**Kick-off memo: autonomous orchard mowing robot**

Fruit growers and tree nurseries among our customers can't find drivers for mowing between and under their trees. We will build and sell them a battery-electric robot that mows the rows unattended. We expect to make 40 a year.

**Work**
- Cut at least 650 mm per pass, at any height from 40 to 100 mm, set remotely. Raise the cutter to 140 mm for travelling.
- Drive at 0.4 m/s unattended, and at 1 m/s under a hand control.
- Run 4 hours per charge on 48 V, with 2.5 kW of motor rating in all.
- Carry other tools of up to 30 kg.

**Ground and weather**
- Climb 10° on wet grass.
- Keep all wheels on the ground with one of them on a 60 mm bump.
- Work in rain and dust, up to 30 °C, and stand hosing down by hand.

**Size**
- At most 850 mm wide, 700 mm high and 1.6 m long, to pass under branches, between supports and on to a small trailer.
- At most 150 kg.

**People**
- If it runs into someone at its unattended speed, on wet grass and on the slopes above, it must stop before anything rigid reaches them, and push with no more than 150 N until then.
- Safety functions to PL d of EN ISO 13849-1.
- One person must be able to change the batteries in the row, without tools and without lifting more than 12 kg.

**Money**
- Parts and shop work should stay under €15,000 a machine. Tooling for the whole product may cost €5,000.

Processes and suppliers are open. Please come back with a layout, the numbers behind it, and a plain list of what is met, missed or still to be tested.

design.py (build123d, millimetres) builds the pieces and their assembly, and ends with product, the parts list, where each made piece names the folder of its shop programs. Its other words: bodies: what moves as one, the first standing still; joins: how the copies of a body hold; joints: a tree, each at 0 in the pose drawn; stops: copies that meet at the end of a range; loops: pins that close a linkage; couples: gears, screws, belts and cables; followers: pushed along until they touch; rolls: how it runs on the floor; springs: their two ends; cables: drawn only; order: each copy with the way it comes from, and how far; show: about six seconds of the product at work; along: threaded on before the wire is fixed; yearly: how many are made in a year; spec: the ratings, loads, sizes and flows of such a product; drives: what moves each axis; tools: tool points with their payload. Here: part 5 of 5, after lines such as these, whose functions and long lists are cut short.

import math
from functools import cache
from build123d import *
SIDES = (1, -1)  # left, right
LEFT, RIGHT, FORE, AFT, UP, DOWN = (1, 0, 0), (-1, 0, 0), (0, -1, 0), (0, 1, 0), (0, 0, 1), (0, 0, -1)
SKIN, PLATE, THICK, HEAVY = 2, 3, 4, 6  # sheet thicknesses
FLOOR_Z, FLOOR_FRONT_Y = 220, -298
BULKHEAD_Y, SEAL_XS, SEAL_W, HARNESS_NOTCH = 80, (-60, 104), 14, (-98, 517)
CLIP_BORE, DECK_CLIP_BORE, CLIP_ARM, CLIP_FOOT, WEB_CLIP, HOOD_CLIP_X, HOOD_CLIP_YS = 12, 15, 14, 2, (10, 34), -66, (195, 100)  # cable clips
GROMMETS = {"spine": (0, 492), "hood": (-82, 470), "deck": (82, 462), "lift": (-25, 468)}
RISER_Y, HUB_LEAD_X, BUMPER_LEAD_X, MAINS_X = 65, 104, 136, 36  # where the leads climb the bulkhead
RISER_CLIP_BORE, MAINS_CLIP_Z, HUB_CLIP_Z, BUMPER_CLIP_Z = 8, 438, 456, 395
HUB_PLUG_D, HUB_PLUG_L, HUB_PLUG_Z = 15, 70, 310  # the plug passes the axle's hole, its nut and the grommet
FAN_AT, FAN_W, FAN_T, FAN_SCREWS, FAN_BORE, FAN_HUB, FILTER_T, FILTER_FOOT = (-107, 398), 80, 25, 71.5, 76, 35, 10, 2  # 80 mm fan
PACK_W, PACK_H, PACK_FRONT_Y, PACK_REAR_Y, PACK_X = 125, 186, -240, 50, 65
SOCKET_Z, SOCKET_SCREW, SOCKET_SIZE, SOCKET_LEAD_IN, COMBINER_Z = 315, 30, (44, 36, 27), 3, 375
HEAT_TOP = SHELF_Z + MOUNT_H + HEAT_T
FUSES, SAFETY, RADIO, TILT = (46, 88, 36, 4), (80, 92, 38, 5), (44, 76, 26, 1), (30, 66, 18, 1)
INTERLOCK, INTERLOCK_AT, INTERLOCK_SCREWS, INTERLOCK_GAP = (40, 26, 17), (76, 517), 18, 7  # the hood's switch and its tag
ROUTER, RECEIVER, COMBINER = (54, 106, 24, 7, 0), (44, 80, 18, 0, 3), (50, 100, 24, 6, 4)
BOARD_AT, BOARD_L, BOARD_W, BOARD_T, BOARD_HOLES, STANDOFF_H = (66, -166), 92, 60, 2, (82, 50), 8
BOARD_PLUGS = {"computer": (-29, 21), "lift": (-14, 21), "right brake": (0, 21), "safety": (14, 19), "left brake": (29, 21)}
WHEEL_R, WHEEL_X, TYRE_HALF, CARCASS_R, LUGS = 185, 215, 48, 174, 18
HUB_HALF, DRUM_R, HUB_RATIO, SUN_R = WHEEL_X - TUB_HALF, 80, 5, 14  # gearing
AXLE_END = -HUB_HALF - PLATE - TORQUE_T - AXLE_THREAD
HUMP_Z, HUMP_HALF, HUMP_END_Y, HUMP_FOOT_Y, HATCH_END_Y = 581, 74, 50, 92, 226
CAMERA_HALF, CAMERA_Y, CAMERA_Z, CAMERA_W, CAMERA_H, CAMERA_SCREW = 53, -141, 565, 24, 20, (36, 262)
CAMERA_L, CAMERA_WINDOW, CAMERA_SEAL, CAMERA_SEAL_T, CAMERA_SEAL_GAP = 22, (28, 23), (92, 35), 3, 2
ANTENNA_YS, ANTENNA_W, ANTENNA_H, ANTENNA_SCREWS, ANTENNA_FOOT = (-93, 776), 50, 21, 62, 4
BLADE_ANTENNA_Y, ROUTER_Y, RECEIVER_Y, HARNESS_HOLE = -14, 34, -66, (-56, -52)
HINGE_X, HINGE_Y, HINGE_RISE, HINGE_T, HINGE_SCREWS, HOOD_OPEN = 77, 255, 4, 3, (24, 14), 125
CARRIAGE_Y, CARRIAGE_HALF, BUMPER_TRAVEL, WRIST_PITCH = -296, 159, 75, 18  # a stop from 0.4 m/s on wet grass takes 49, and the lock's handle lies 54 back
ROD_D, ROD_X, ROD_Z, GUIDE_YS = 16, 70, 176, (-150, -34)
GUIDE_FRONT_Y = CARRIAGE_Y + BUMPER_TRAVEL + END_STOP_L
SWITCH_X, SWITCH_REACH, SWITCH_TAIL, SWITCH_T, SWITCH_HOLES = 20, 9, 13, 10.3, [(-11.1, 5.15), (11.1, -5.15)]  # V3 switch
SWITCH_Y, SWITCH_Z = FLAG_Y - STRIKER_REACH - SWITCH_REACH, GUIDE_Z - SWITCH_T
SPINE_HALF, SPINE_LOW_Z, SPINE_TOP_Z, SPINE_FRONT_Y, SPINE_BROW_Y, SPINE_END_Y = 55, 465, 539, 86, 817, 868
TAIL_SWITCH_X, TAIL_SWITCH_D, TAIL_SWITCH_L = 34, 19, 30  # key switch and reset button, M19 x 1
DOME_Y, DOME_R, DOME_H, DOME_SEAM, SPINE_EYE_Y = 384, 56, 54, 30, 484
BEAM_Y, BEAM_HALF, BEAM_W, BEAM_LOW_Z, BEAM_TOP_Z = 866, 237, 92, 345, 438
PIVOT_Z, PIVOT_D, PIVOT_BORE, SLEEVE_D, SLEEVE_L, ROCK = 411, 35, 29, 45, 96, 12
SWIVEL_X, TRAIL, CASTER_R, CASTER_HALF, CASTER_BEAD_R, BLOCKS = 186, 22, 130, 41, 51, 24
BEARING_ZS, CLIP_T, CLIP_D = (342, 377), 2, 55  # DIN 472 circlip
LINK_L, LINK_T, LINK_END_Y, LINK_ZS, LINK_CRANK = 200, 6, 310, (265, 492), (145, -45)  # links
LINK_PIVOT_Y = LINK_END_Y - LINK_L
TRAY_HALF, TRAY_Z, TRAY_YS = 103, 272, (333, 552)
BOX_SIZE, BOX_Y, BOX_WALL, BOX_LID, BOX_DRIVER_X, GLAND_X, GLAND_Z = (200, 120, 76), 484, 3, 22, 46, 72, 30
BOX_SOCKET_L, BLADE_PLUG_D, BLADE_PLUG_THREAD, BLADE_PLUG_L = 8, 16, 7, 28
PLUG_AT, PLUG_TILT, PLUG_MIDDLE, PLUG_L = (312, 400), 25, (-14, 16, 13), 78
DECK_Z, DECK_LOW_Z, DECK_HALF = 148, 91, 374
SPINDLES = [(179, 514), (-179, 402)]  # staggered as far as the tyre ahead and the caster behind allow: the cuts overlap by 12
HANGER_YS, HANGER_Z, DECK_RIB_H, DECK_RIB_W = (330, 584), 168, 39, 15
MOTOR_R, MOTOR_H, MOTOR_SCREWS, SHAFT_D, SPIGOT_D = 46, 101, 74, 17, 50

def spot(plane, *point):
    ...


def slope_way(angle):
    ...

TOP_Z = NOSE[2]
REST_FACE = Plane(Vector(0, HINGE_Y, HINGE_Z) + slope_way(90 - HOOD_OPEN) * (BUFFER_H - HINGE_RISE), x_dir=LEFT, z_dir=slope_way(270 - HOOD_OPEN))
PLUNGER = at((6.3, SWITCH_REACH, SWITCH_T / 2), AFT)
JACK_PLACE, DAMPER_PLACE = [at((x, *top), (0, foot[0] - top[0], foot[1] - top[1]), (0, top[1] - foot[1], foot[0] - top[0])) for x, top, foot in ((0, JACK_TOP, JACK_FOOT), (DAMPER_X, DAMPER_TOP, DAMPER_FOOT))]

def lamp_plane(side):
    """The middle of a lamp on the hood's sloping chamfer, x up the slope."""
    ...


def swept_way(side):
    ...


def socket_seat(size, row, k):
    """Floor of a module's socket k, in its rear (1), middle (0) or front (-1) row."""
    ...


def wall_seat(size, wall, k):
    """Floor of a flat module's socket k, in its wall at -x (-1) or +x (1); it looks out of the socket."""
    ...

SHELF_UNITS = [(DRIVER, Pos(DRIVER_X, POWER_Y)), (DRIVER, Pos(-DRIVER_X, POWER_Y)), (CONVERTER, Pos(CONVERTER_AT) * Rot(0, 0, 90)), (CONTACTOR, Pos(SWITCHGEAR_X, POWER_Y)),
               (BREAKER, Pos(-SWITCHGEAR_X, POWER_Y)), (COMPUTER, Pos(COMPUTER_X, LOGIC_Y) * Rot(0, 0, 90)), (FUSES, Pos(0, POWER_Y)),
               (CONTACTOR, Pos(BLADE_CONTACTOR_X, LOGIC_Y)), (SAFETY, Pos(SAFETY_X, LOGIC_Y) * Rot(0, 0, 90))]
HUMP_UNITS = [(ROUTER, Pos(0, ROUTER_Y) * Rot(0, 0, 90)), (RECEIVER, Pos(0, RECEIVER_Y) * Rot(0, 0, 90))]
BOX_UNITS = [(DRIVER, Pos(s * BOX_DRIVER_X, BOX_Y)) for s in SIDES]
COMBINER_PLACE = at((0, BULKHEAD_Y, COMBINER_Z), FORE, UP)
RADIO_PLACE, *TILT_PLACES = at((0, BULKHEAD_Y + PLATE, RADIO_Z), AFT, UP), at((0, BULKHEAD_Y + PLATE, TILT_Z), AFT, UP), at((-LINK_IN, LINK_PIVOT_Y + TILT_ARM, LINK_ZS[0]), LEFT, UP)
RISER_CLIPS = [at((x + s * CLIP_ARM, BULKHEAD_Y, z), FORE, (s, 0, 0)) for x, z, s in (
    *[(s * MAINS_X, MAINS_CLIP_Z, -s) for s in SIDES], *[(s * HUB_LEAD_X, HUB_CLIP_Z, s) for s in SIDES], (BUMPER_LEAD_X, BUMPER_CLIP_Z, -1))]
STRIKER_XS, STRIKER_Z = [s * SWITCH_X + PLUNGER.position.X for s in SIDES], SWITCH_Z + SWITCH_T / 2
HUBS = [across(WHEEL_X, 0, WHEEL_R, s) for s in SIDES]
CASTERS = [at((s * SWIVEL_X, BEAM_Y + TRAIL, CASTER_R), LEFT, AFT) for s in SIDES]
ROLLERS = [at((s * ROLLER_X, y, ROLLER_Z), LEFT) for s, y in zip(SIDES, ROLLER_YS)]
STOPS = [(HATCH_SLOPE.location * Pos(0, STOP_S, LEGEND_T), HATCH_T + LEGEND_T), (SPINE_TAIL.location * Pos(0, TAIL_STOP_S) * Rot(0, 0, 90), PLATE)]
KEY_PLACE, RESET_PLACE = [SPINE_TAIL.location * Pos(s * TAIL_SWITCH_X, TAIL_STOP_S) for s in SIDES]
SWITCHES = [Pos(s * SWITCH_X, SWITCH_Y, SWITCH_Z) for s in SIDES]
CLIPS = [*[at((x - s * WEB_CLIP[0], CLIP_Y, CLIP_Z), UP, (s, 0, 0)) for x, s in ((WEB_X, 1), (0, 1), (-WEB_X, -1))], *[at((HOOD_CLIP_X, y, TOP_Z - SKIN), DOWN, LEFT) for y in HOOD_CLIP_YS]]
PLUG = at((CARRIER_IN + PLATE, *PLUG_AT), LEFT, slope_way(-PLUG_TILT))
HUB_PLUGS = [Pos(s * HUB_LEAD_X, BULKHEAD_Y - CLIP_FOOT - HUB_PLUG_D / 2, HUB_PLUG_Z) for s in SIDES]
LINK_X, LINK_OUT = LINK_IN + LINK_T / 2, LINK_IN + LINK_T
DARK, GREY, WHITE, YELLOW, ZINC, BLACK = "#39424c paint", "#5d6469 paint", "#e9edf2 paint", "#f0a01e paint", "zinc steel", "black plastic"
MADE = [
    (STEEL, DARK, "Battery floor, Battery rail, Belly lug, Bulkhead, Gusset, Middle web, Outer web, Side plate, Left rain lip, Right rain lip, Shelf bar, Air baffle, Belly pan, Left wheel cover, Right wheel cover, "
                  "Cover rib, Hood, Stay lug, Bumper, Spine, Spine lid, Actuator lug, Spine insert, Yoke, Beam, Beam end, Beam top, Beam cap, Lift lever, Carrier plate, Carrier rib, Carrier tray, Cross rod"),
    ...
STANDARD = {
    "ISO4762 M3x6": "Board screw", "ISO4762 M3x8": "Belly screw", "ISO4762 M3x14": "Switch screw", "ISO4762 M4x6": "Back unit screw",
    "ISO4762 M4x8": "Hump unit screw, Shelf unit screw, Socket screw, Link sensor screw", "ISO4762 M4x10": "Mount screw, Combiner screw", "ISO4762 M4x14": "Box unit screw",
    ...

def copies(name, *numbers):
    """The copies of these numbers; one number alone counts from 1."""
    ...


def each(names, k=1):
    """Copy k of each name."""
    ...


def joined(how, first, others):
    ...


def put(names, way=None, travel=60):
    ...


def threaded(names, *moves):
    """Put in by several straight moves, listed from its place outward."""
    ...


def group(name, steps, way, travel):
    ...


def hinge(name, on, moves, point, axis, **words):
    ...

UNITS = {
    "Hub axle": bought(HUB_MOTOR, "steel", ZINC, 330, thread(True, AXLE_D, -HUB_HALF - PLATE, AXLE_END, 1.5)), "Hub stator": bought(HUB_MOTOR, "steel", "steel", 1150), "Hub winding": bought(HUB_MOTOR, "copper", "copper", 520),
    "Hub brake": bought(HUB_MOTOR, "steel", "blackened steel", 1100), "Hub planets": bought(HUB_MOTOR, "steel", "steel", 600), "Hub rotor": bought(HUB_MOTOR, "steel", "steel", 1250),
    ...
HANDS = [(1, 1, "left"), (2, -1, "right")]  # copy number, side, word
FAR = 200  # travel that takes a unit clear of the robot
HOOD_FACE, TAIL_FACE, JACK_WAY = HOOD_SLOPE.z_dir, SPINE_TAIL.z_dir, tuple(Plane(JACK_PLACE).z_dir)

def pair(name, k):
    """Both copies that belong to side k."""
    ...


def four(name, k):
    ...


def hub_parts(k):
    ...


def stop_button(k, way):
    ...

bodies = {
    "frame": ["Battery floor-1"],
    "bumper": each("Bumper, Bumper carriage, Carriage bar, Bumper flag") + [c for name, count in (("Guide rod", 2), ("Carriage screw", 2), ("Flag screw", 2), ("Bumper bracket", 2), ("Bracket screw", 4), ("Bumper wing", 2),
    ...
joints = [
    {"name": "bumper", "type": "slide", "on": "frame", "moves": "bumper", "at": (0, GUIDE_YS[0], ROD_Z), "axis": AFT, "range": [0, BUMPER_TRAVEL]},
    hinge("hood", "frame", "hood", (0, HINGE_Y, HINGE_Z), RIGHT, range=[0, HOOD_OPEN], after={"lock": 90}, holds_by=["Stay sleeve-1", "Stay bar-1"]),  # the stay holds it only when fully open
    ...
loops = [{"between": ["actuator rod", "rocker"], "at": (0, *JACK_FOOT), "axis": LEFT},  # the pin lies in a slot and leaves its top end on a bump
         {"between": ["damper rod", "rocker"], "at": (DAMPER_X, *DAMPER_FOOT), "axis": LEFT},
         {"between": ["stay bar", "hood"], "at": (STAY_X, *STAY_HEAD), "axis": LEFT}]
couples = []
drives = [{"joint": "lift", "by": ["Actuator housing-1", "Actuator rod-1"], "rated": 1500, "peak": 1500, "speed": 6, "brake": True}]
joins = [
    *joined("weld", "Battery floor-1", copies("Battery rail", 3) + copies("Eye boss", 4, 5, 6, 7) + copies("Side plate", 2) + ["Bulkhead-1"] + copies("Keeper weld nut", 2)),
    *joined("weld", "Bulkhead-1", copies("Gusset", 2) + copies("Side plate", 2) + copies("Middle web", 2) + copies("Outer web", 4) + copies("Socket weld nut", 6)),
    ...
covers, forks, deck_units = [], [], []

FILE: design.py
for k, s, hand in HANDS:
    out, back, cover, spindle = Vector(s, 0, 0), Vector(-s, 0, 0), f"{hand.title()} wheel cover-1", (*SPINDLES[k - 1], DECK_Z)
    bodies |= {f"{hand} wheel": each("Hub shell, Hub lid, Hub ring gear, Drive tyre", k) + pair("Hub bearing", k), f"{hand} rotor": [f"Hub rotor-{k}"],
               f"{hand} fork": each("Fork top, Swivel stem, Swivel spacer, Stem washer, Stem bolt, Caster sleeve, Caster bolt, Caster nut", k) + pair("Fork cheek", k) + copies("Swivel bearing inner ring", k, k + 2),
               f"{hand} caster": each("Caster tyre, Caster rim", k) + pair("Caster bearing", k), f"{hand} upper link": [f"Upper link-{k}", *copies("Link bush", k + 2, k + 4)],
               f"{hand} plunger": [f"Switch plunger-{k}"], f"{hand} roller": [f"Deck roller-{k}"], f"{hand} blade": each("Blade motor rotor, Key, Blade hub, Blade, Blade washer, Blade bolt", k) + pair("Blade drive bolt", k)}
    joints += [hinge(f"{hand} wheel", "frame", f"{hand} wheel", HUBS[k - 1].position, LEFT), hinge(f"{hand} rotor", "frame", f"{hand} rotor", HUBS[k - 1].position, LEFT),
               hinge(f"{hand} swivel", "beam", f"{hand} fork", (s * SWIVEL_X, BEAM_Y, BEARING_ZS[0]), UP), hinge(f"{hand} caster", f"{hand} fork", f"{hand} caster", CASTERS[k - 1].position, LEFT),
               hinge(f"{hand} upper link", "frame", f"{hand} upper link", (s * LINK_X, LINK_PIVOT_Y, LINK_ZS[1]), LEFT),
               hinge(f"{hand} roller", "carrier", f"{hand} roller", ROLLERS[k - 1].position, LEFT), hinge(f"{hand} blade", "carrier", f"{hand} blade", spindle, DOWN),
               {"name": f"{hand} plunger", "type": "slide", "on": "frame", "moves": f"{hand} plunger", "at": tuple((SWITCHES[k - 1] * PLUNGER).position), "axis": AFT, "range": [0, 1.8]}]
    loops += [{"between": [f"{hand} upper link", "carrier"], "at": (s * LINK_X, LINK_END_Y, LINK_ZS[1]), "axis": LEFT}]
    couples += [{"follows": f"{hand} rotor", "drive": f"{hand} wheel", "ratio": -HUB_RATIO, "between": [f"Hub rotor-{k}", f"Hub ring gear-{k}"], "unit": True}]  # the planets stand still
    drives += [{"joint": f"{hand} wheel", "by": [f"Hub stator-{k}", f"Hub rotor-{k}"], "rated": 40, "peak": 100, "speed": 310, "brake": True},  # 1 m/s, under the hand control only
               {"joint": f"{hand} blade", "by": [f"Blade motor stator-{k}", f"Blade motor rotor-{k}"], "rated": 2.2, "peak": 5, "speed": 19800}]
    joins += [*joined("weld", f"Side plate-{k}", [f"Torque plate-{k}", f"Air baffle-{k}", *copies("Shelf bar", 2), *copies("Belly lug", k, k + 2), *pair("Outer web", k), f"{hand.title()} rain lip-1"]),
              [f"{hand.title()} lip seal-1", f"{hand.title()} rain lip-1", "glue"],
              *joined("weld", f"Gusset-{k}", [f"Link stub-{k}", *copies("Middle web", 2), *pair("Outer web", k)]), *joined("weld", cover, each("Eye boss, Cover rib", k)), [f"Eye boss-{k}", f"Cover rib-{k}", "weld"],
              *joined("weld", f"Fork top-{k}", [f"Swivel stem-{k}", *pair("Fork cheek", k)]), [f"Carrier rib-{k}", f"Carrier plate-{k}", "weld"], [f"Roller arm-{k}", f"{hand.title()} deck side-1", "weld"],
              *joined("press", cover, four("Cover clinch nut", k)), *joined("press", f"Hatch rail-{k}", pair("Rail clinch nut", k)), [f"Hub plug-{k}", f"Plug clip-{k}", "clamp"],
              [f"Link bush-{k}", f"Lower link-{k}", "press"], *joined("press", f"Upper link-{k}", copies("Link bush", k + 2, k + 4)),
              *joined("press", f"Swivel housing-{k}", copies("Swivel bearing outer ring", k, k + 2)), [f"Axle clamp-{k}", f"Hub axle-{k}", "clamp"]]
    covers += [put(hub_parts(k), out, FAR), threaded(f"Axle nut-{k}", (-s * 15, 0, 0), (0, 0, -80)),
               *group(f"{hand} cover", [put(cover), put(f"Cover rib-{k}", (0, 1, -1), 100), put(f"Eye boss-{k}", UP), put(four("Cover clinch nut", k), out, 20), put(f"Lifting eye-{k}", UP), put(f"Axle clamp-{k}", out), put(f"Clamp screw-{k}", (0, s, 0), 30),
                                        put(pair("Clamp foot screw", k), back, 150), put(pair("Clamp foot nut", k), out)], out, FAR),
               put(four("Cover washer", k), back, 30), put(four("Cover bolt", k), back, 30)]
    forks += [*group(f"{hand} swivel", [put(f"Swivel housing-{k}"), put(each("Swivel bearing outer ring, Swivel bearing inner ring", k + 2), DOWN, 80), put(f"Swivel spacer-{k}", DOWN),
                                        put(each("Swivel bearing outer ring, Swivel bearing inner ring", k), DOWN), put(f"Circlip-{k}", DOWN)], DOWN, 80),
              put(four("Housing screw", k), UP, 120),
              *group(f"{hand} fork", [put(f"Fork top-{k}"), put(f"Swivel stem-{k}", UP), put(f"Fork cheek-{2 * k - 1}", LEFT), put(f"Fork cheek-{2 * k}", RIGHT),
                                      put(each("Caster tyre, Caster rim, Caster sleeve", k) + pair("Caster bearing", k), DOWN, FAR), put(f"Caster bolt-{k}", out, 150), put(f"Caster nut-{k}", back)], DOWN, 80),
              put(f"Stem washer-{k}", UP), put(f"Stem bolt-{k}", UP, 80), put(f"Beam cap-{k}", UP, 80)]
    deck_units += [*group(f"{hand} roller", [put(f"Roller axle-{k}"), put(f"Deck roller-{k}", LEFT, 90)], FORE, 80), put(f"Roller screw-{2 * k - 1}", LEFT, 30), put(f"Roller screw-{2 * k}", RIGHT, 30),
                   put(each("Blade motor housing, Blade motor cap, Blade motor stator, Blade motor rotor", k) + pair("Blade motor bearing", k), UP, 100), put(four("Motor screw", k), DOWN, 80),
                   put(f"Motor cover-{k}", UP, 120), put(four("Motor cover screw", k), UP), threaded(f"Key-{k}", (10, 0, 0), (0, 0, -60)), put(f"Blade hub-{k}", DOWN), put(f"Blade-{k}", DOWN), put(f"Blade washer-{k}", DOWN),
                   put([f"Blade bolt-{k}", *pair("Blade drive bolt", k)], DOWN)]


def sideways(name, count=1, inward=False, travel=30):
    """Steps for a piece of which each side has count copies."""
    return [put([f"{name}-{(k - 1) * count + i + 1}" for i in range(count)], (-s if inward else s, 0, 0), travel) for k, s, _ in HANDS]


order = [
    put("Battery floor-1"), put(copies("Battery rail", 3), UP), put(copies("Keeper weld nut", 2) + copies("Eye boss", 4, 5, 6, 7), DOWN),
    put("Bulkhead-1", AFT), put(copies("Socket weld nut", 6), AFT), put(copies("Gusset", 2), AFT),
    put(copies("Middle web", 2) + copies("Outer web", 4), AFT, 150), put("Eye boss-8", RIGHT, 30), *sideways("Link stub", travel=120),
    *sideways("Side plate"), put(copies("Torque plate", 2) + copies("Belly lug", 4), DOWN, 80), put(copies("Air baffle", 2), UP, 300), put(copies("Shelf bar", 2), UP, 150), put("Eye boss-3", UP),
    put(each("Left rain lip, Right rain lip"), (0, -1, 1), 100), put(each("Left lip seal, Right lip seal"), (0, -1, 1)), put("Pack pad-1", DOWN),
    put(["Deck clip-1", *copies("Cable clip", 2)], AFT, 150), threaded(copies("Clip bolt", 3), (0, 0, 10), (0, 150, 0)),
    put(copies("Grommet", 4), FORE), put(copies("Floor grommet", 3), UP), put("Hood seal-1", UP),
    *[step for k, _, _ in HANDS for step in group(f"hub plug {k}", [put(f"Plug clip-{k}"), put(f"Hub plug-{k}", DOWN)], FORE, 400)],
    threaded("Riser clip-5", (-30, -5, 0), (0, -400, 0)), put(copies("Riser clip", 4) + ["Hood switch-1"], FORE, 400), put(copies("Riser clip bolt", 7) + copies("Hood switch screw", 2), FORE, 400),
    put(each("Fan frame, Fan rotor"), AFT, 150), put(each("Fan filter, Radio receiver, Tilt sensor"), AFT, 150), put(copies("Fan screw", 4) + copies("Back unit screw", 4), AFT, 150),
    *group("rocker", [put("Torque tube-1"), *sideways("Lift lever", travel=FAR), put("Damper post-1", LEFT), *sideways("Lower link", travel=80), *sideways("Tube bush"), *sideways("Link bush", travel=60),
                      put("Link pin-1", RIGHT, 30), put("Link pin-2", LEFT, 30), put("Tilt sensor-2", LEFT, 30), put(copies("Link sensor screw", 2), LEFT, 30), put("Pivot rod-1", LEFT, 330)], (0, 1, -0.2), FAR),
    put(copies("Pivot shim", 2), AFT, 100), *sideways("Pivot rod screw"),
    put(each("Damper body, Damper rod"), AFT, FAR), put("Damper pin-1", RIGHT, 30), put("Damper pin-2", LEFT, 30),
    *group("spine", [
        put("Spine-1"), *sideways("Spine weld nut", 5, True, 20), put("Spine lid-1", UP), put(copies("Actuator lug", 2), DOWN, 80), put(copies("Lid clinch nut", 4) + copies("Spine clinch nut", 4), DOWN, 100),
        put("Dome antenna-1", UP), put("Spine eye-1", UP), put(["Dome nut-1", "Eye nut-1"], DOWN, 80),
        put("Hood rest-1", UP), put(copies("Rest screw", 2), UP), put(copies("Hood buffer", 2), REST_FACE.z_dir), put("Satellite antenna-2", UP), put(copies("Antenna screw", 3, 4), UP), *stop_button(2, TAIL_FACE),
        put(each("Key switch body, Key switch barrel"), TAIL_FACE), put(each("Reset button body, Reset button cap"), TAIL_FACE), put(copies("Tail switch nut", 2), -TAIL_FACE, 35),
        *group("insert", [put("Spine insert-1"), *sideways("Insert weld nut", 2, True, 20), put("Yoke-1", DOWN), put(copies("Stop pad", 2), DOWN, 100)], DOWN, 100), *sideways("Insert screw", 2),
        put(each("Actuator housing, Actuator motor, Actuator rod"), JACK_WAY, 100), put("Actuator pin-1", LEFT, 80), *[threaded(c, (-15, 0, 0), (0, 0, -80)) for c in each("Actuator pin washer, Actuator pin nut")]], UP, 330),
    *sideways("Spine screw", 5),
    *[step for k, s, hand in HANDS for step in (
        {"group": f"{hand} link", "steps": [put(f"Upper link-{k}"), put(copies("Link bush", k + 2, k + 4), (s, 0, 0)), put(f"Link pin-{k + 2}", (-s, 0, 0))]},
        threaded(f"@{hand} link", (s * 12, 0, 0), (0, 0, 120)))],
    *sideways("Stub washer"), *sideways("Stub screw"),
    put("Actuator pin-2", LEFT, 160), *[threaded(c, (-15, 0, 0), (0, 0, -120)) for c in each("Actuator pin washer, Actuator pin nut", 2)],
    *group("carrier", [
        put("Carrier tray-1"), *sideways("Deck weld nut", 2, True), put(copies("Cross rod", 2), LEFT, 240), *sideways("Carrier plate"), *sideways("Carrier rib"), *sideways("Cross rod screw", 2),
        *group("box", [put("Junction box-1"), put(copies("Blade controller", 2), UP), put(copies("Box seal", 4), DOWN), put(copies("Box unit screw", 4), DOWN), put(copies("Box unit nut", 4), UP),
                       put("Junction lid-1", UP), put(copies("Junction lid screw", 4), UP)], UP, 260), put(copies("Box screw", 4), DOWN, 150)], DOWN, 400),
    put("Deck plug-1", LEFT), put("Plug screw-1", LEFT), put("Plug nut-1", RIGHT),
    *[step for k, s, _ in HANDS for step in (put(copies("Link pin bolt", k, k + 2), (-s, 0, 0), 30), put(copies("Link pin nut", k, k + 2), (s, 0, 0)))],
    *group("deck", [put("Deck top-1"), put(each("Front skirt, Rear skirt"), DOWN), put("Left deck side-1", LEFT), put("Right deck side-1", RIGHT), put(each("Left roller lug, Right roller lug"), FORE),
                    *sideways("Roller arm"), put(copies("Deck rib", 2), UP), *deck_units], DOWN, 150),
    *[threaded(pair("Deck bolt", k), (s * 70, 0, 0), (0, 0, 400)) for k, s, _ in HANDS], put(copies("Blade plug", 2), AFT),
    *covers,
    *group("slide", [
        put("Guide plate-1"), put(copies("Ball bush", 4), DOWN), put(copies("End stop", 2), FORE), *[put(each("Bumper switch, Switch plunger", k), DOWN) for k, _, _ in HANDS], put(copies("Switch screw", 4), DOWN),
        *group("slider", [put("Bumper carriage-1"), put("Carriage bar-1", DOWN), put(copies("Guide rod", 2), AFT), put(copies("Carriage screw", 2), FORE), put(copies("Bumper spring", 2), AFT, 300)], FORE, 300),
        put(copies("Ball bush screw", 16), UP),  # tightened with the rods in place, which line the bushes up
        *group("flag", [put("Bumper flag-1"), put(copies("Striker", 2), FORE), put(copies("Striker nut", 2), AFT)], AFT, 40), put(copies("Flag screw", 2), AFT)], DOWN, 100),
    put(copies("Guide plate screw", 4), DOWN, 80), put("Belly pan-1", DOWN), put(copies("Belly screw", 4), DOWN),
    *group("beam", [put("Beam-1"), put("Pivot sleeve-1", AFT, 120), *sideways("Beam end"), put("Beam top-1", UP), put("Pivot bush-1", AFT), put("Pivot bush-2", FORE), *forks, put(copies("Cap screw", 6), UP)], DOWN, 100),
    *group("pivot", [put("Pivot pin-1"), put("Pivot flange-1", AFT, 130)], FORE, 130), put(copies("Pivot bolt", 2), FORE),
    put(["Pack combiner-1", *copies("Rubber mount", 5, 6, 7, 8)], FORE, 400), put(copies("Battery socket", 2), FORE, 400), put(copies("Socket screw", 4) + copies("Combiner screw", 2), FORE, 400),
    put(copies("Rubber mount", 4), UP, 150),
    *group("shelf", [put("Heat plate-1"), put("Edge trim-1", AFT), put(copies("Wheel controller", 2) + copies("Contactor", 2) + each("Converter, Breaker, Computer, Fuse block, Safety controller") + copies("Standoff", 4), UP),
                     put(copies("Shelf unit screw", 18), UP, 100), put("Stop board-1", UP), put(copies("Board screw", 4), UP)], (0, -1, 0.02), 400),
    put(copies("Mount screw", 4), UP, 150), put(copies("Battery pack", 2), FORE, 400), *group("keeper", [put("Battery keeper-1"), put("Keeper pad-1", AFT)], FORE, 100), put(copies("Thumb screw", 2), UP, 40),
    put(each("Stay sleeve, Stay bar"), UP, 150), threaded("Stay pin-1", (15.1, 0, 0), (0, 0, 100)),
    *group("bumper", [put("Bumper-1"), put(copies("Bumper bracket", 2), AFT, 100), put(copies("Bracket screw", 4), FORE), put(copies("Bracket nut", 4), AFT),
                      *[step for k, s, _ in HANDS for three in [copies("Wing screw", 3 * k - 2, 3 * k - 1, 3 * k)] for step in (
                          put(f"Bumper wing-{k}", -swept_way(s)), put(three, swept_way(s)), put([c.replace("screw", "lock nut") for c in three], -swept_way(s)))],
                      put(copies("Bumper link", 2), AFT), put(copies("Bumper link screw", 3, 4, 5, 6), UP), threaded(copies("Bumper link nut", 3, 4, 5, 6), (0, 0, -12), (0, 90, 0))], FORE, FAR),
    put(copies("Bumper link screw", 2), UP), put(copies("Bumper link nut", 2), DOWN),
    {"group": "hood", "steps": [
        put("Hood-1"), *group("lug", [put("Stay lug-1"), put("Stay weld nut-1", LEFT)], DOWN, 60),
        *[put(pair("Hood small clinch nut", k), -lamp_plane(s).z_dir) for k, s, _ in HANDS], put(four("Hood small clinch nut", 2), DOWN), put(four("Hood small clinch nut", 3), UP),
        put("Hood tag-1", DOWN), put(copies("Hood tag screw", 2), DOWN),
        put(copies("Cable clip", 3, 4), DOWN), put(copies("Clip bolt", 4, 5), DOWN), put(copies("Hood clinch nut", 1, 3), -HOOD_FACE), put(copies("Hood clinch nut", 2, 4, 5, 6, 7, 8), DOWN), put("Hood grommet-1", UP), put(copies("Nose buffer", 2), AFT),
        put(each("Lock body, Lock handle"), FORE), put("Lock nut-1", AFT), put("Lock cam-1", AFT), put("Cam washer-1", AFT), put("Cam screw-1", AFT),
        *[step for k, s, _ in HANDS for step in (put(f"Lamp-{k}", lamp_plane(s).z_dir), put(pair("Lamp screw", k), lamp_plane(s).z_dir), put(each("Hinge fixed leaf, Hinge moving leaf", k), UP))],
        put(copies("Hinge screw", 5, 6, 7, 8), UP), put(each("Router, Receiver, Top gasket"), UP), put(copies("Hump unit screw", 4), UP), put("Slope gasket-1", HOOD_FACE),
        put(copies("Hatch spacer", 1, 3), HOOD_FACE), put(copies("Hatch spacer", 2, 4, 5, 6, 7, 8), UP),
        *group("hatch", [put("Hatch-1"), *[step for k, _, hand in HANDS for step in group(f"{hand} rail", [put(f"Hatch rail-{k}"), put(pair("Rail clinch nut", k), UP)], DOWN, 60)], put(copies("Hatch clinch nut", 2), DOWN),
                         put(each("Camera gasket, Legend plate"), HOOD_FACE), put("Camera housing-1", HOOD_FACE), put(copies("Camera screw", 2), -HOOD_FACE), put("Camera-1", FORE),
                         put(each("Satellite antenna, Mobile antenna"), UP), put(copies("Antenna screw", 2), UP), *stop_button(1, HOOD_FACE)], HOOD_FACE, 120),
        *[step for name in ("Hatch washer", "Hatch screw") for step in (put(copies(name, 1, 3), HOOD_FACE), put(copies(name, 2, 4), UP))], put(copies("Rail screw", 4), DOWN)]},
    put("@hood", UP, 400), put(copies("Hinge screw", 4), UP), threaded("Stay pin-2", (15.1, 0, 0), (0, 0, -400))]


def lead(d, *stations):
    """A cable through points, or (point, direction) pairs; a body's name holds for the points after it."""
    marks, body = [], "frame"
    for station in stations:
        if isinstance(station, str):
            body = station
        else:
            point, way = station if len(station) == 2 else (station, None)
            marks.append((body, Vector(point), way and Vector(way)))
    ways = [way or (point - marks[k - 1][1]).normalized() + (marks[k + 1][1] - point).normalized() for k, (_, point, way) in enumerate(marks)]
    return {"d": d, "finish": "black rubber", "through": [[on, [round(v, 1) for v in point], [round(v, 3) for v in way.normalized()]] for (on, point, _), way in zip(marks, ways)]}


def port(unit, row, k, floor=HEAT_TOP):
    size, place = unit
    return tuple((Pos(0, 0, floor) * place * Pos(socket_seat(size, row, k))).position)


def wall_port(place, size, wall, k, out=1):
    """A flat module's socket, and the way out of it (1) or into it (-1)."""
    seat = Plane(place * wall_seat(size, wall, k))
    return tuple(seat.origin), seat.z_dir * out


def plug(name):
    return BOARD_AT[0] + BOARD_PLUGS[name][0], BOARD_AT[1] + BOARD_PLUGS[name][1], HEAT_TOP + STANDOFF_H + BOARD_T + 9


def arch(d, start, end, *way):
    """From socket to socket."""
    return lead(d, (start, UP), *way, (end, DOWN))


def gate(name, x=0, z=0):
    """The way through one of the bulkhead's grommets."""
    return (GROMMETS[name][0] + x, BULKHEAD_Y + PLATE / 2, GROMMETS[name][1] + z), AFT


def clip(k, x=0, z=0, way=AFT):
    """The way through cable clip k."""
    return tuple((CLIPS[k - 1] * Pos(-CLIP_ARM, 0, CLIP_BORE / 2 + CLIP_FOOT)).position + (x, 0, z)), way


def riser(k, way=UP, x=0):
    """The way through riser clip k, from mouth to mouth."""
    middle = (RISER_CLIPS[k - 1] * Pos(-CLIP_ARM, 0, RISER_CLIP_BORE / 2 + CLIP_FOOT)).position + (x, 0, 0)
    return [(tuple(middle + Vector(way) * step), way) for step in (-4, 4)]


def hood_loop(x):
    """The harness's slack beside the hinge: 280 from clip to clip, which stand 218 apart with the hood open. x: the place in the bundle."""
    x += HOOD_CLIP_X - CLIP_ARM
    return (x, 175, 446), (x, 240, 444), (x, 272, 486), (x, 244, 527)


def under_hood(x, z):
    """Forward through the clips under the hood; x and z: the place in the bundle."""
    return "hood", clip(4, x, z, FORE), clip(5, x, z, FORE)


def socket(place, size, row, out=1):
    """The one socket in a small module's row, and the way out of it (1) or into it (-1)."""
    seat = Plane(place * Pos(socket_seat(size, row, 0)))
    return tuple(seat.origin), seat.z_dir * out


def hub_lead(side, end):
    """Where a lead leaves a hub plug: the harness above (1), the motor's below (-1)."""
    return tuple(HUB_PLUGS[side < 0].position + (0, 0, end * HUB_PLUG_L / 2)), DOWN


def hood_hole(x, y, way=UP):
    return (HARNESS_HOLE[0] + x, HARNESS_HOLE[1] + y, TOP_Z - 1), way


def gland(side, y):
    return side * GLAND_X, BOX_Y + y, TRAY_Z + GLAND_Z


def combiner(wall, k, out=1):
    return wall_port(COMBINER_PLACE, COMBINER, wall, k, out)


def router(k):
    return wall_port(Pos(0, 0, TOP_Z) * HUMP_UNITS[0][1], ROUTER, -1, k, -1)


def receiver(k, out=-1):
    return wall_port(Pos(0, 0, TOP_Z) * HUMP_UNITS[1][1], RECEIVER, 1, k, out)


left_driver, right_driver, converter, contactor, breaker, computer, fuses, blade_contactor, safety = SHELF_UNITS
stop_backs = [tuple((place * Pos(0, 0, -47)).position) for place, _ in STOPS]
plug_ends = [tuple((PLUG * Pos(PLUG_MIDDLE) * Pos(k * PLUG_L / 2, 0)).position) for k in (-1, 1)]
key_back, reset_back = [tuple((place * Pos(0, 0, -TAIL_SWITCH_L)).position) for place in (KEY_PLACE, RESET_PLACE)]
box_z, jack_outlet = TRAY_Z + BOX_WALL, [spot(Plane(JACK_PLACE), -38, y, 102) for y in (5, -5)]

# Rails
#   48 V: each pack's plus and minus (10 mm2, 60 A) and its data pair go by its socket to the combiner, which switches a pack in only while it is within 0.5 V of the other,
#     or else runs on the fuller one alone, and reports both packs on CAN. Its plus (16 mm2) goes by the breaker to the main contactor, its minus to the fuse block's negative bus.
#     The key switch on the tail is the main switch: off, the combiner parts both packs from everything.
#   48 V switched, 62 A rated, 152 A peak: main contactor to the fuse block; from there 30 A (2 x 4 mm2) to each wheel controller (13 A, 40 A peak),
#     and 50 A (2 x 6 mm2) through the blade contactor and the deck plug to the two blade controllers (18 A, 36 A peak each).
#   48 V unswitched: breaker to the fuse block, and 10 A from there to the converter.
#   24 V, 10 A: converter to the computer and the safety controller; from the computer to the fan and, by the hood harness, to the router, which passes it on to receiver, camera and lamps;
#     from the safety controller to the hood switch, the radio receiver and both tilt sensors.
#   24 V SAFE, 6 A: two contacts in series in the safety controller, to the stop board.
# Loads and inputs
#   Hub motors: phases (2.5 mm2), Hall sensors and brake in one lead from their controller, by the hub plug and through the axle; each brake (0.6 A) is fed to that controller's brake terminal by the stop board.
#   Blade motors: phases (2.5 mm2) and Hall sensors from their controller, by a plug on the junction box's back.
#   CAN: computer, right wheel controller, left wheel controller, deck plug, both blade controllers. The combiner has the computer's second port.
#   Lift actuator (3 A, own end switches): from SAFE by the stop board's 3.15 A slow fuse, blocking diode and reversing relays; its potentiometer goes to the computer.
#   Fan (0.2 A): a switched output of the computer, which reads its speed. It blows about 40 m3/h in at the bulkhead, along the heat plate and out through the floor at the nose.
#   Safety controller: each stop button, each bumper switch and the hood switch on two channels; the reset button on the tail; the computer's heartbeat; the wheels' Hall signals; the mirror contacts of both contactors;
#     and, on its own CANopen Safety bus, the radio receiver, the frame's tilt sensor and the lower link's, whose difference is the deck's height.
#     It feeds both contactors' coils (0.3 A each), the wheel controllers' torque-off inputs and SAFE, so that every motor is cut in two ways; a welded contact bars the next start.
#     All drop on a stop button, the hand control's stop, the bumper, an open hood, a tilt over 15 degrees, the frame being lifted, 100 ms without heartbeat, a speed over 0.4 m/s, or one over 0.25 m/s from half a second after the nose dips by more than 1 degree.
#     The blade contactor also opens above a cutting height of 120, when the wheels have stood for 2 s, and while the hand control's hold-to-run key is down, which alone allows 1 m/s.
#     Only the reset button starts it again, with the hood shut. After the bumper alone, an edge from the computer allows 3 s in reverse at 0.2 m/s, with the blade contactor open.
#   Antennas: coaxial leads to receiver and router.
cables = [
    *[lead(d, ((s * (PACK_X - SOCKET_SIZE[0] / 2), 70, SOCKET_Z + z), (-s, 0, 0)), way, combiner(-1, k if s > 0 else 5 - k, -1))
      for s in SIDES for d, z, k, way in ((3, 12, 0, (s * 33, 69, 332)), (7, 2, 1, (s * 24, 69, 326)), (7, -10, 2, (s * 15, 69, 318)))],
    lead(8, combiner(1, 3), *riser(2), (-37, 72, 468), (-32, 70, 509), (-34, 52, 521), (-39, 32, 513), (port(breaker, 1, 1), DOWN)), lead(8, combiner(1, 0), *riser(1), (44, 73, 474), (39, 69, 516), (25, 47, 527), (13, 28, 511), (port(fuses, 1, 3), DOWN)),
    lead(4, combiner(1, 2), (-9, 64, 439), (0, 19, 494), (-9, -12, 497), (port(computer, -1, 3), DOWN)),
    lead(3, combiner(1, 1), (8, 69, 440), (4, 64, 478), gate("spine", -3), ((26, 160, 486), AFT), ((34, 300, 486), AFT), ((34, 700, 482), AFT), (key_back, TAIL_FACE)),
    arch(8, port(breaker, -1, 2), port(contactor, -1, 0), (-23, -10, 516), (2, -10, 527), (25, -10, 515)), arch(8, port(contactor, 1, 2), port(fuses, 1, 2), (36, -33, 530), (-12, -25, 522)),
    arch(4, port(breaker, -1, 1), port(fuses, 1, 1), (-44, -4, 501), (-38, 16, 501), (-16, 27, 488)), arch(5, port(fuses, -1, 1), port(converter, -1, 0), (-29, -99, 485)),
    arch(8, port(fuses, -1, 2), port(left_driver, 1, 2), (19, -4, 496), (69, 23, 503)), arch(8, port(fuses, -1, 0), port(right_driver, 1, 2), (-25, -2, 503), (-60, 20, 504)),
    arch(10, port(fuses, -1, 3), port(blade_contactor, -1, 0), (15, -37, 515), (8, -81, 519)),
    arch(5, port(converter, -1, 1), port(safety, 1, 0), (-34, -140, 474)), arch(5, port(converter, 1, 1), port(computer, 1, 0), (-72, -150, 500), (-81, -117, 506)),
    arch(4, port(safety, 1, 4), port(contactor, -1, 1), (47, -30, 499)), arch(4, port(safety, 1, 1), port(blade_contactor, -1, 2), (46, -77, 506), (22, -91, 511)),
    arch(4, port(safety, 1, 2), port(computer, -1, 1), (11, -92, 492)), arch(6, port(safety, -1, 0), plug("safety"), (33, -49, 534)),
    arch(4, port(safety, -1, 4), port(left_driver, -1, 0), (95, -43, 484)), arch(4, port(safety, 1, 3), port(right_driver, -1, 2), (19, -79, 492)),
    arch(4, plug("left brake"), port(left_driver, -1, 1), (94, -82, 480)), arch(4, plug("right brake"), port(right_driver, -1, 1), (46, -72, 484), (-26, -46, 479)),
    arch(4, plug("computer"), port(computer, -1, 0), (1, -134, 491)),
    arch(4, port(computer, 1, 3), port(right_driver, 1, 0), (-107, -7, 485)), arch(4, port(right_driver, 1, 1), port(left_driver, 1, 1), (-75, 34, 502), (57, -1, 499)),
    lead(8, (port(left_driver, -1, 2), UP), (109, 29, 501), *riser(3, DOWN), hub_lead(1, 1)), lead(8, (port(right_driver, -1, 0), UP), (-111, 29, 501), *riser(4, DOWN), hub_lead(-1, 1)),
    *[lead(8, hub_lead(s, -1), ((s * HUB_LEAD_X, RISER_Y, FLOOR_Z), DOWN), (s * 103, 58, 201), (s * 102, 31, 186), (s * 115, 7, 185), ((s * (WHEEL_X + AXLE_END), 0, WHEEL_R), (s, 0, 0)), ((s * (WHEEL_X - 16), 0, WHEEL_R), (s, 0, 0))) for s in SIDES],
    *[lead(4, (port(safety, row, 3), UP), *way, *riser(5, DOWN, 2 * s), ((BUMPER_LEAD_X + 2 * s, RISER_Y, FLOOR_Z), DOWN), *below, ((s * SWITCH_X, SWITCH_Y - SWITCH_TAIL, STRIKER_Z), AFT))
      for s, row, way, below in ((1, -1, [(131, 23, 462), (140, 63, 434)], [(131, 55, 202), (69, -12, 208), (39, -82, 207), (16, -89, 198), (6, -77, 191)]),
                                 (-1, 0, [(115, -22, 488), (131, 62, 440)], [(114, 50, 198), (57, -15, 207), (17, -70, 208), (-6, -93, 195), (-24, -82, 184)]))],
    lead(4, (port(safety, 0, 4), UP), (57, -21, 500), (36, 23, 515), ((INTERLOCK_AT[0] - INTERLOCK[0] / 2, BULKHEAD_Y - INTERLOCK[2] / 2, INTERLOCK_AT[1]), LEFT)),
    lead(5, (plug("lift"), UP), (58, -83, 492), (15, -7, 506), (-6, 35, 493), gate("lift", 2.5, 1.5), clip(2, 2.5, 1.5), (-31, 146, 441), (-21, 170, 386), (jack_outlet[0], UP)),
    lead(4, (port(computer, -1, 2), UP), (-48, 10, 516), (-49, 34, 502), gate("lift", -2.5, 1.5), clip(2, -2.5, 1.5), (-36, 143, 434), (-19, 164, 392), (jack_outlet[1], UP)),
    lead(4, (port(safety, 0, 2), UP), (50, -45, 501), (-9, 11, 487), (-22, 46, 471), gate("lift", 0, -3), clip(2, 0, -3), (-20, 142, 427), socket(RADIO_PLACE, RADIO, -1, -1)),
    lead(4, socket(RADIO_PLACE, RADIO, 1), (12, 135, 375), socket(TILT_PLACES[0], TILT, 1, -1)),
    lead(4, socket(TILT_PLACES[0], TILT, -1), (-16, 145, 322), (-30, 170, 280), "rocker", socket(TILT_PLACES[1], TILT, 1, -1)),
    lead(4, (port(safety, -1, 2), UP), (58, -15, 491), (10, 60, 492), gate("spine", 3), ((32, 160, 480), AFT), ((32, 300, 480), AFT), ((20, 700, 480), AFT), (stop_backs[1], AFT)),
    lead(3, (Vector(stop_backs[1]) - (8, 0, 0), FORE), (-30, 765, 472), (reset_back, TAIL_FACE)),
    *[lead(d, (start, UP), *way, gate("deck", z=z), clip(1, z=z + 1.5), (83, 146 + z / 2, 449 + 1.2 * z), (88, 170 + z, 408 + 1.2 * z), (110 - z / 2, 198, 396 + 1.5 * z),
           "carrier", (130 - z / 2, 234 - z / 2, 434 + 1.5 * z), (Vector(plug_ends[0]) + (0, 0, z), slope_way(-PLUG_TILT)))
      for d, z, start, way in ((10, -2.2, port(blade_contactor, 1, 2), [(46, -44, 526), (78, 28, 486)]), (4, 5, port(left_driver, 1, 0), [(73, 44, 478)]))],  # the deck's power, and its CAN pair
    lead(10, "carrier", (plug_ends[1], slope_way(-PLUG_TILT)), ((128, 364, 372), (-0.2, -0.1, -1)), ((92, 356, 324), (-0.8, 0, -0.7)), (gland(1, -80), AFT), (gland(1, -57), AFT)),
    *[lead(4, "carrier", (gland(1, -57), AFT), (GLAND_X / 2 + s * 28, BOX_Y - 42, box_z + 54), (port(unit, -1, 1, box_z), DOWN)) for s, unit in zip(SIDES, BOX_UNITS)],  # inside the box the sheath is off
    *[lead(3, "carrier", (gland(1, -57), AFT), (GLAND_X / 2 + s * 32, BOX_Y - 38, box_z + 46), (port(unit, -1, 2, box_z), DOWN)) for s, unit in zip(SIDES, BOX_UNITS)],  # CAN
    *[lead(4, "carrier", (port(unit, 1, 1, box_z), UP), (s * 58, BOX_Y + 36, box_z + 48), (gland(s, 57), AFT)) for s, unit in zip(SIDES, BOX_UNITS)],
    *[lead(8, "carrier", (gland(s, BOX_SIZE[1] / 2 + BOX_SOCKET_L + BLADE_PLUG_L), AFT), (s * 95, 622, 292), (s * 150, 636, 250), (x, y + 100, DECK_Z + 62), ((x, y + MOTOR_R + 7, DECK_Z + 60), FORE)) for s, (x, y) in zip(SIDES, SPINDLES)],
    lead(3, (port(computer, 1, 1), UP), (-93, -62, 484), (-86, 27, 472), gate("hood", -1.6, -4), clip(3, -1.6, -4), (-83, 135, 446), (-90, 133, 362), (-94, 105, 344), ((FAN_AT[0] + 12, BULKHEAD_Y + PLATE + 10, FAN_AT[1] - FAN_W / 2), UP)),
    lead(7, (port(computer, 1, 2), UP), (-99, -61, 492), (-85, 25, 479), gate("hood", 2.2), clip(3, 2.3), *hood_loop(3), *under_hood(2.3, 0), (-74, 60, 526), (-69, 24, 518), (-60, -35, 516), hood_hole(-1.5, 2.5), (-55, -44, 557), (-48, -29, 566), router(6)),
    lead(4, (port(safety, -1, 1), UP), (24, -51, 493), (-45, -15, 498), (-84, 30, 485), gate("hood", -3.6), clip(3, -3.6), *hood_loop(-4), *under_hood(-3.6, 0),
         (-54, -77, 498), (-29, -139, 483), (-6, -157, 440), (stop_backs[0], HOOD_FACE)),
    *[lead(3, (start, DOWN), (-12, start[1] - 24, 500), ((-32, 350, 478 + 0.7 * z), (0, -1, -0.5)), (-50, 322, 452 + 0.7 * z), *loop, *under_hood(-2, 0.9 * z), *way, hood_hole(5, z * 0.45 + 0.5), *turn, end)
      for start, z, loop, way, turn, end in (((0, ANTENNA_YS[1], SPINE_TOP_Z), -4, [(-68, 288, 456), (-72, 252, 508)], [(-60, 3, 509)], [(-48, -44, 562), (-28, -34, 560)], receiver(2)),
                                             ((0, DOME_Y, TOP_Z - 17), 4, [(-86, 294, 476), (-81, 248, 531)], [(-70, 32, 531)], [(-36, -26, 560)], router(5)))],
    lead(3, "hood", ((0, ANTENNA_YS[0], HUMP_Z), DOWN), (48, -48, 562), (33, -33, 555), receiver(0)),
    lead(3, "hood", ((0, BLADE_ANTENNA_Y - 16, HUMP_Z), DOWN), router(2)),
    lead(4, "hood", receiver(1, 1), router(1)),
    lead(3, "hood", ((0, CAMERA_Y + CAMERA_L, CAMERA_Z - 3), AFT), (31, -75, 563), (37, -42, 554), (37, -26, 552), router(0)),
    *[lead(3, "hood", (tuple(lamp_plane(s).origin), -lamp_plane(s).z_dir), *way, hood_hole(1.7 * s, -5), *turn, router(k))
      for s, k, way, turn in ((1, 3, [(105, -181, 450), (57, -145, 476), (2, -105, 504)], [(-37, -48, 570)]), (-1, 4, [(-120, -189, 443), (-96, -116, 495), (-80, -90, 510)], [(-43, -44, 570)]))]]

product = {
    "name": "Orchard mowing robot",
    "yearly": 40,
    "pieces": {**{name: {"folder": name.lower().replace(" ", "_"), "material": material, "finish": finish} for material, finish, names in MADE for name in names.split(", ")},
               **{name: {"bought": size, **({"finish": ZINC} if size.startswith("ISO") else {})} for size, names in STANDARD.items() for name in names.split(", ")}, **UNITS},
    "bodies": bodies, "joins": joins, "joints": joints, "loops": loops, "couples": couples, "drives": drives,
    "stops": [{"joint": "bumper", "at": 0, "between": ["Bumper flag-1", "Ball bush-3"]}, {"joint": "bumper", "at": BUMPER_TRAVEL, "between": ["Carriage bar-1", "End stop-1"]},
              {"joint": "hood", "at": 0, "between": ["Nose buffer-1", "Battery floor-1"]}, {"joint": "hood", "at": HOOD_OPEN, "between": ["Hood-1", "Hood buffer-1"]},
              {"joint": "beam", "at": -ROCK, "between": ["Beam cap-1", "Stop pad-1"]}, {"joint": "beam", "at": ROCK, "between": ["Beam cap-2", "Stop pad-2"]}],
    "springs": [{"copy": f"Bumper spring-{k}", "from": ["bumper", (s * ROD_X, CARRIAGE_Y, ROD_Z)], "to": ["frame", (s * ROD_X, GUIDE_FRONT_Y, ROD_Z)]} for k, s, _ in HANDS],
    "followers": [{"joint": f"{hand} plunger", "between": [f"Switch plunger-{k}", f"Striker-{k}"], "toward": 1} for k, _, hand in HANDS],
    "rolls": {"along": FORE, "wheels": [[f"{hand} {wheel}", f"{tyre}-{k}"] for wheel, tyre in (("wheel", "Drive tyre"), ("caster", "Caster tyre")) for k, _, hand in HANDS]},
    "tools": [{"on": "Carrier tray-1", "at": (0, sum(HANGER_YS) / 2, HANGER_Z), "payload_kg": 30}],
    "cables": cables,
    "order": order,
    "show": [{"move": {"lift": 38, "left blade": 720, "right blade": 720}, "seconds": 1.2},
             {"move": {"roll": 880, "left blade": 2880, "right blade": 2880}, "seconds": 2.2, "steady": True},
             {"move": {"roll": 920, "bumper": 40, "left blade": 3240, "right blade": 3240}, "seconds": 0.5},
             {"move": {"roll": 860, "bumper": 0, "lift": -37}, "seconds": 1},
             {"move": {"roll": 450, "left swivel": 180, "right swivel": -180}, "seconds": 1.5}],
    "spec": {"grams": 120000,
             "volts": 48, "watts": 2500, "run_hours": 4}}  # all four motors at their rating; the hours at a mean 700 W
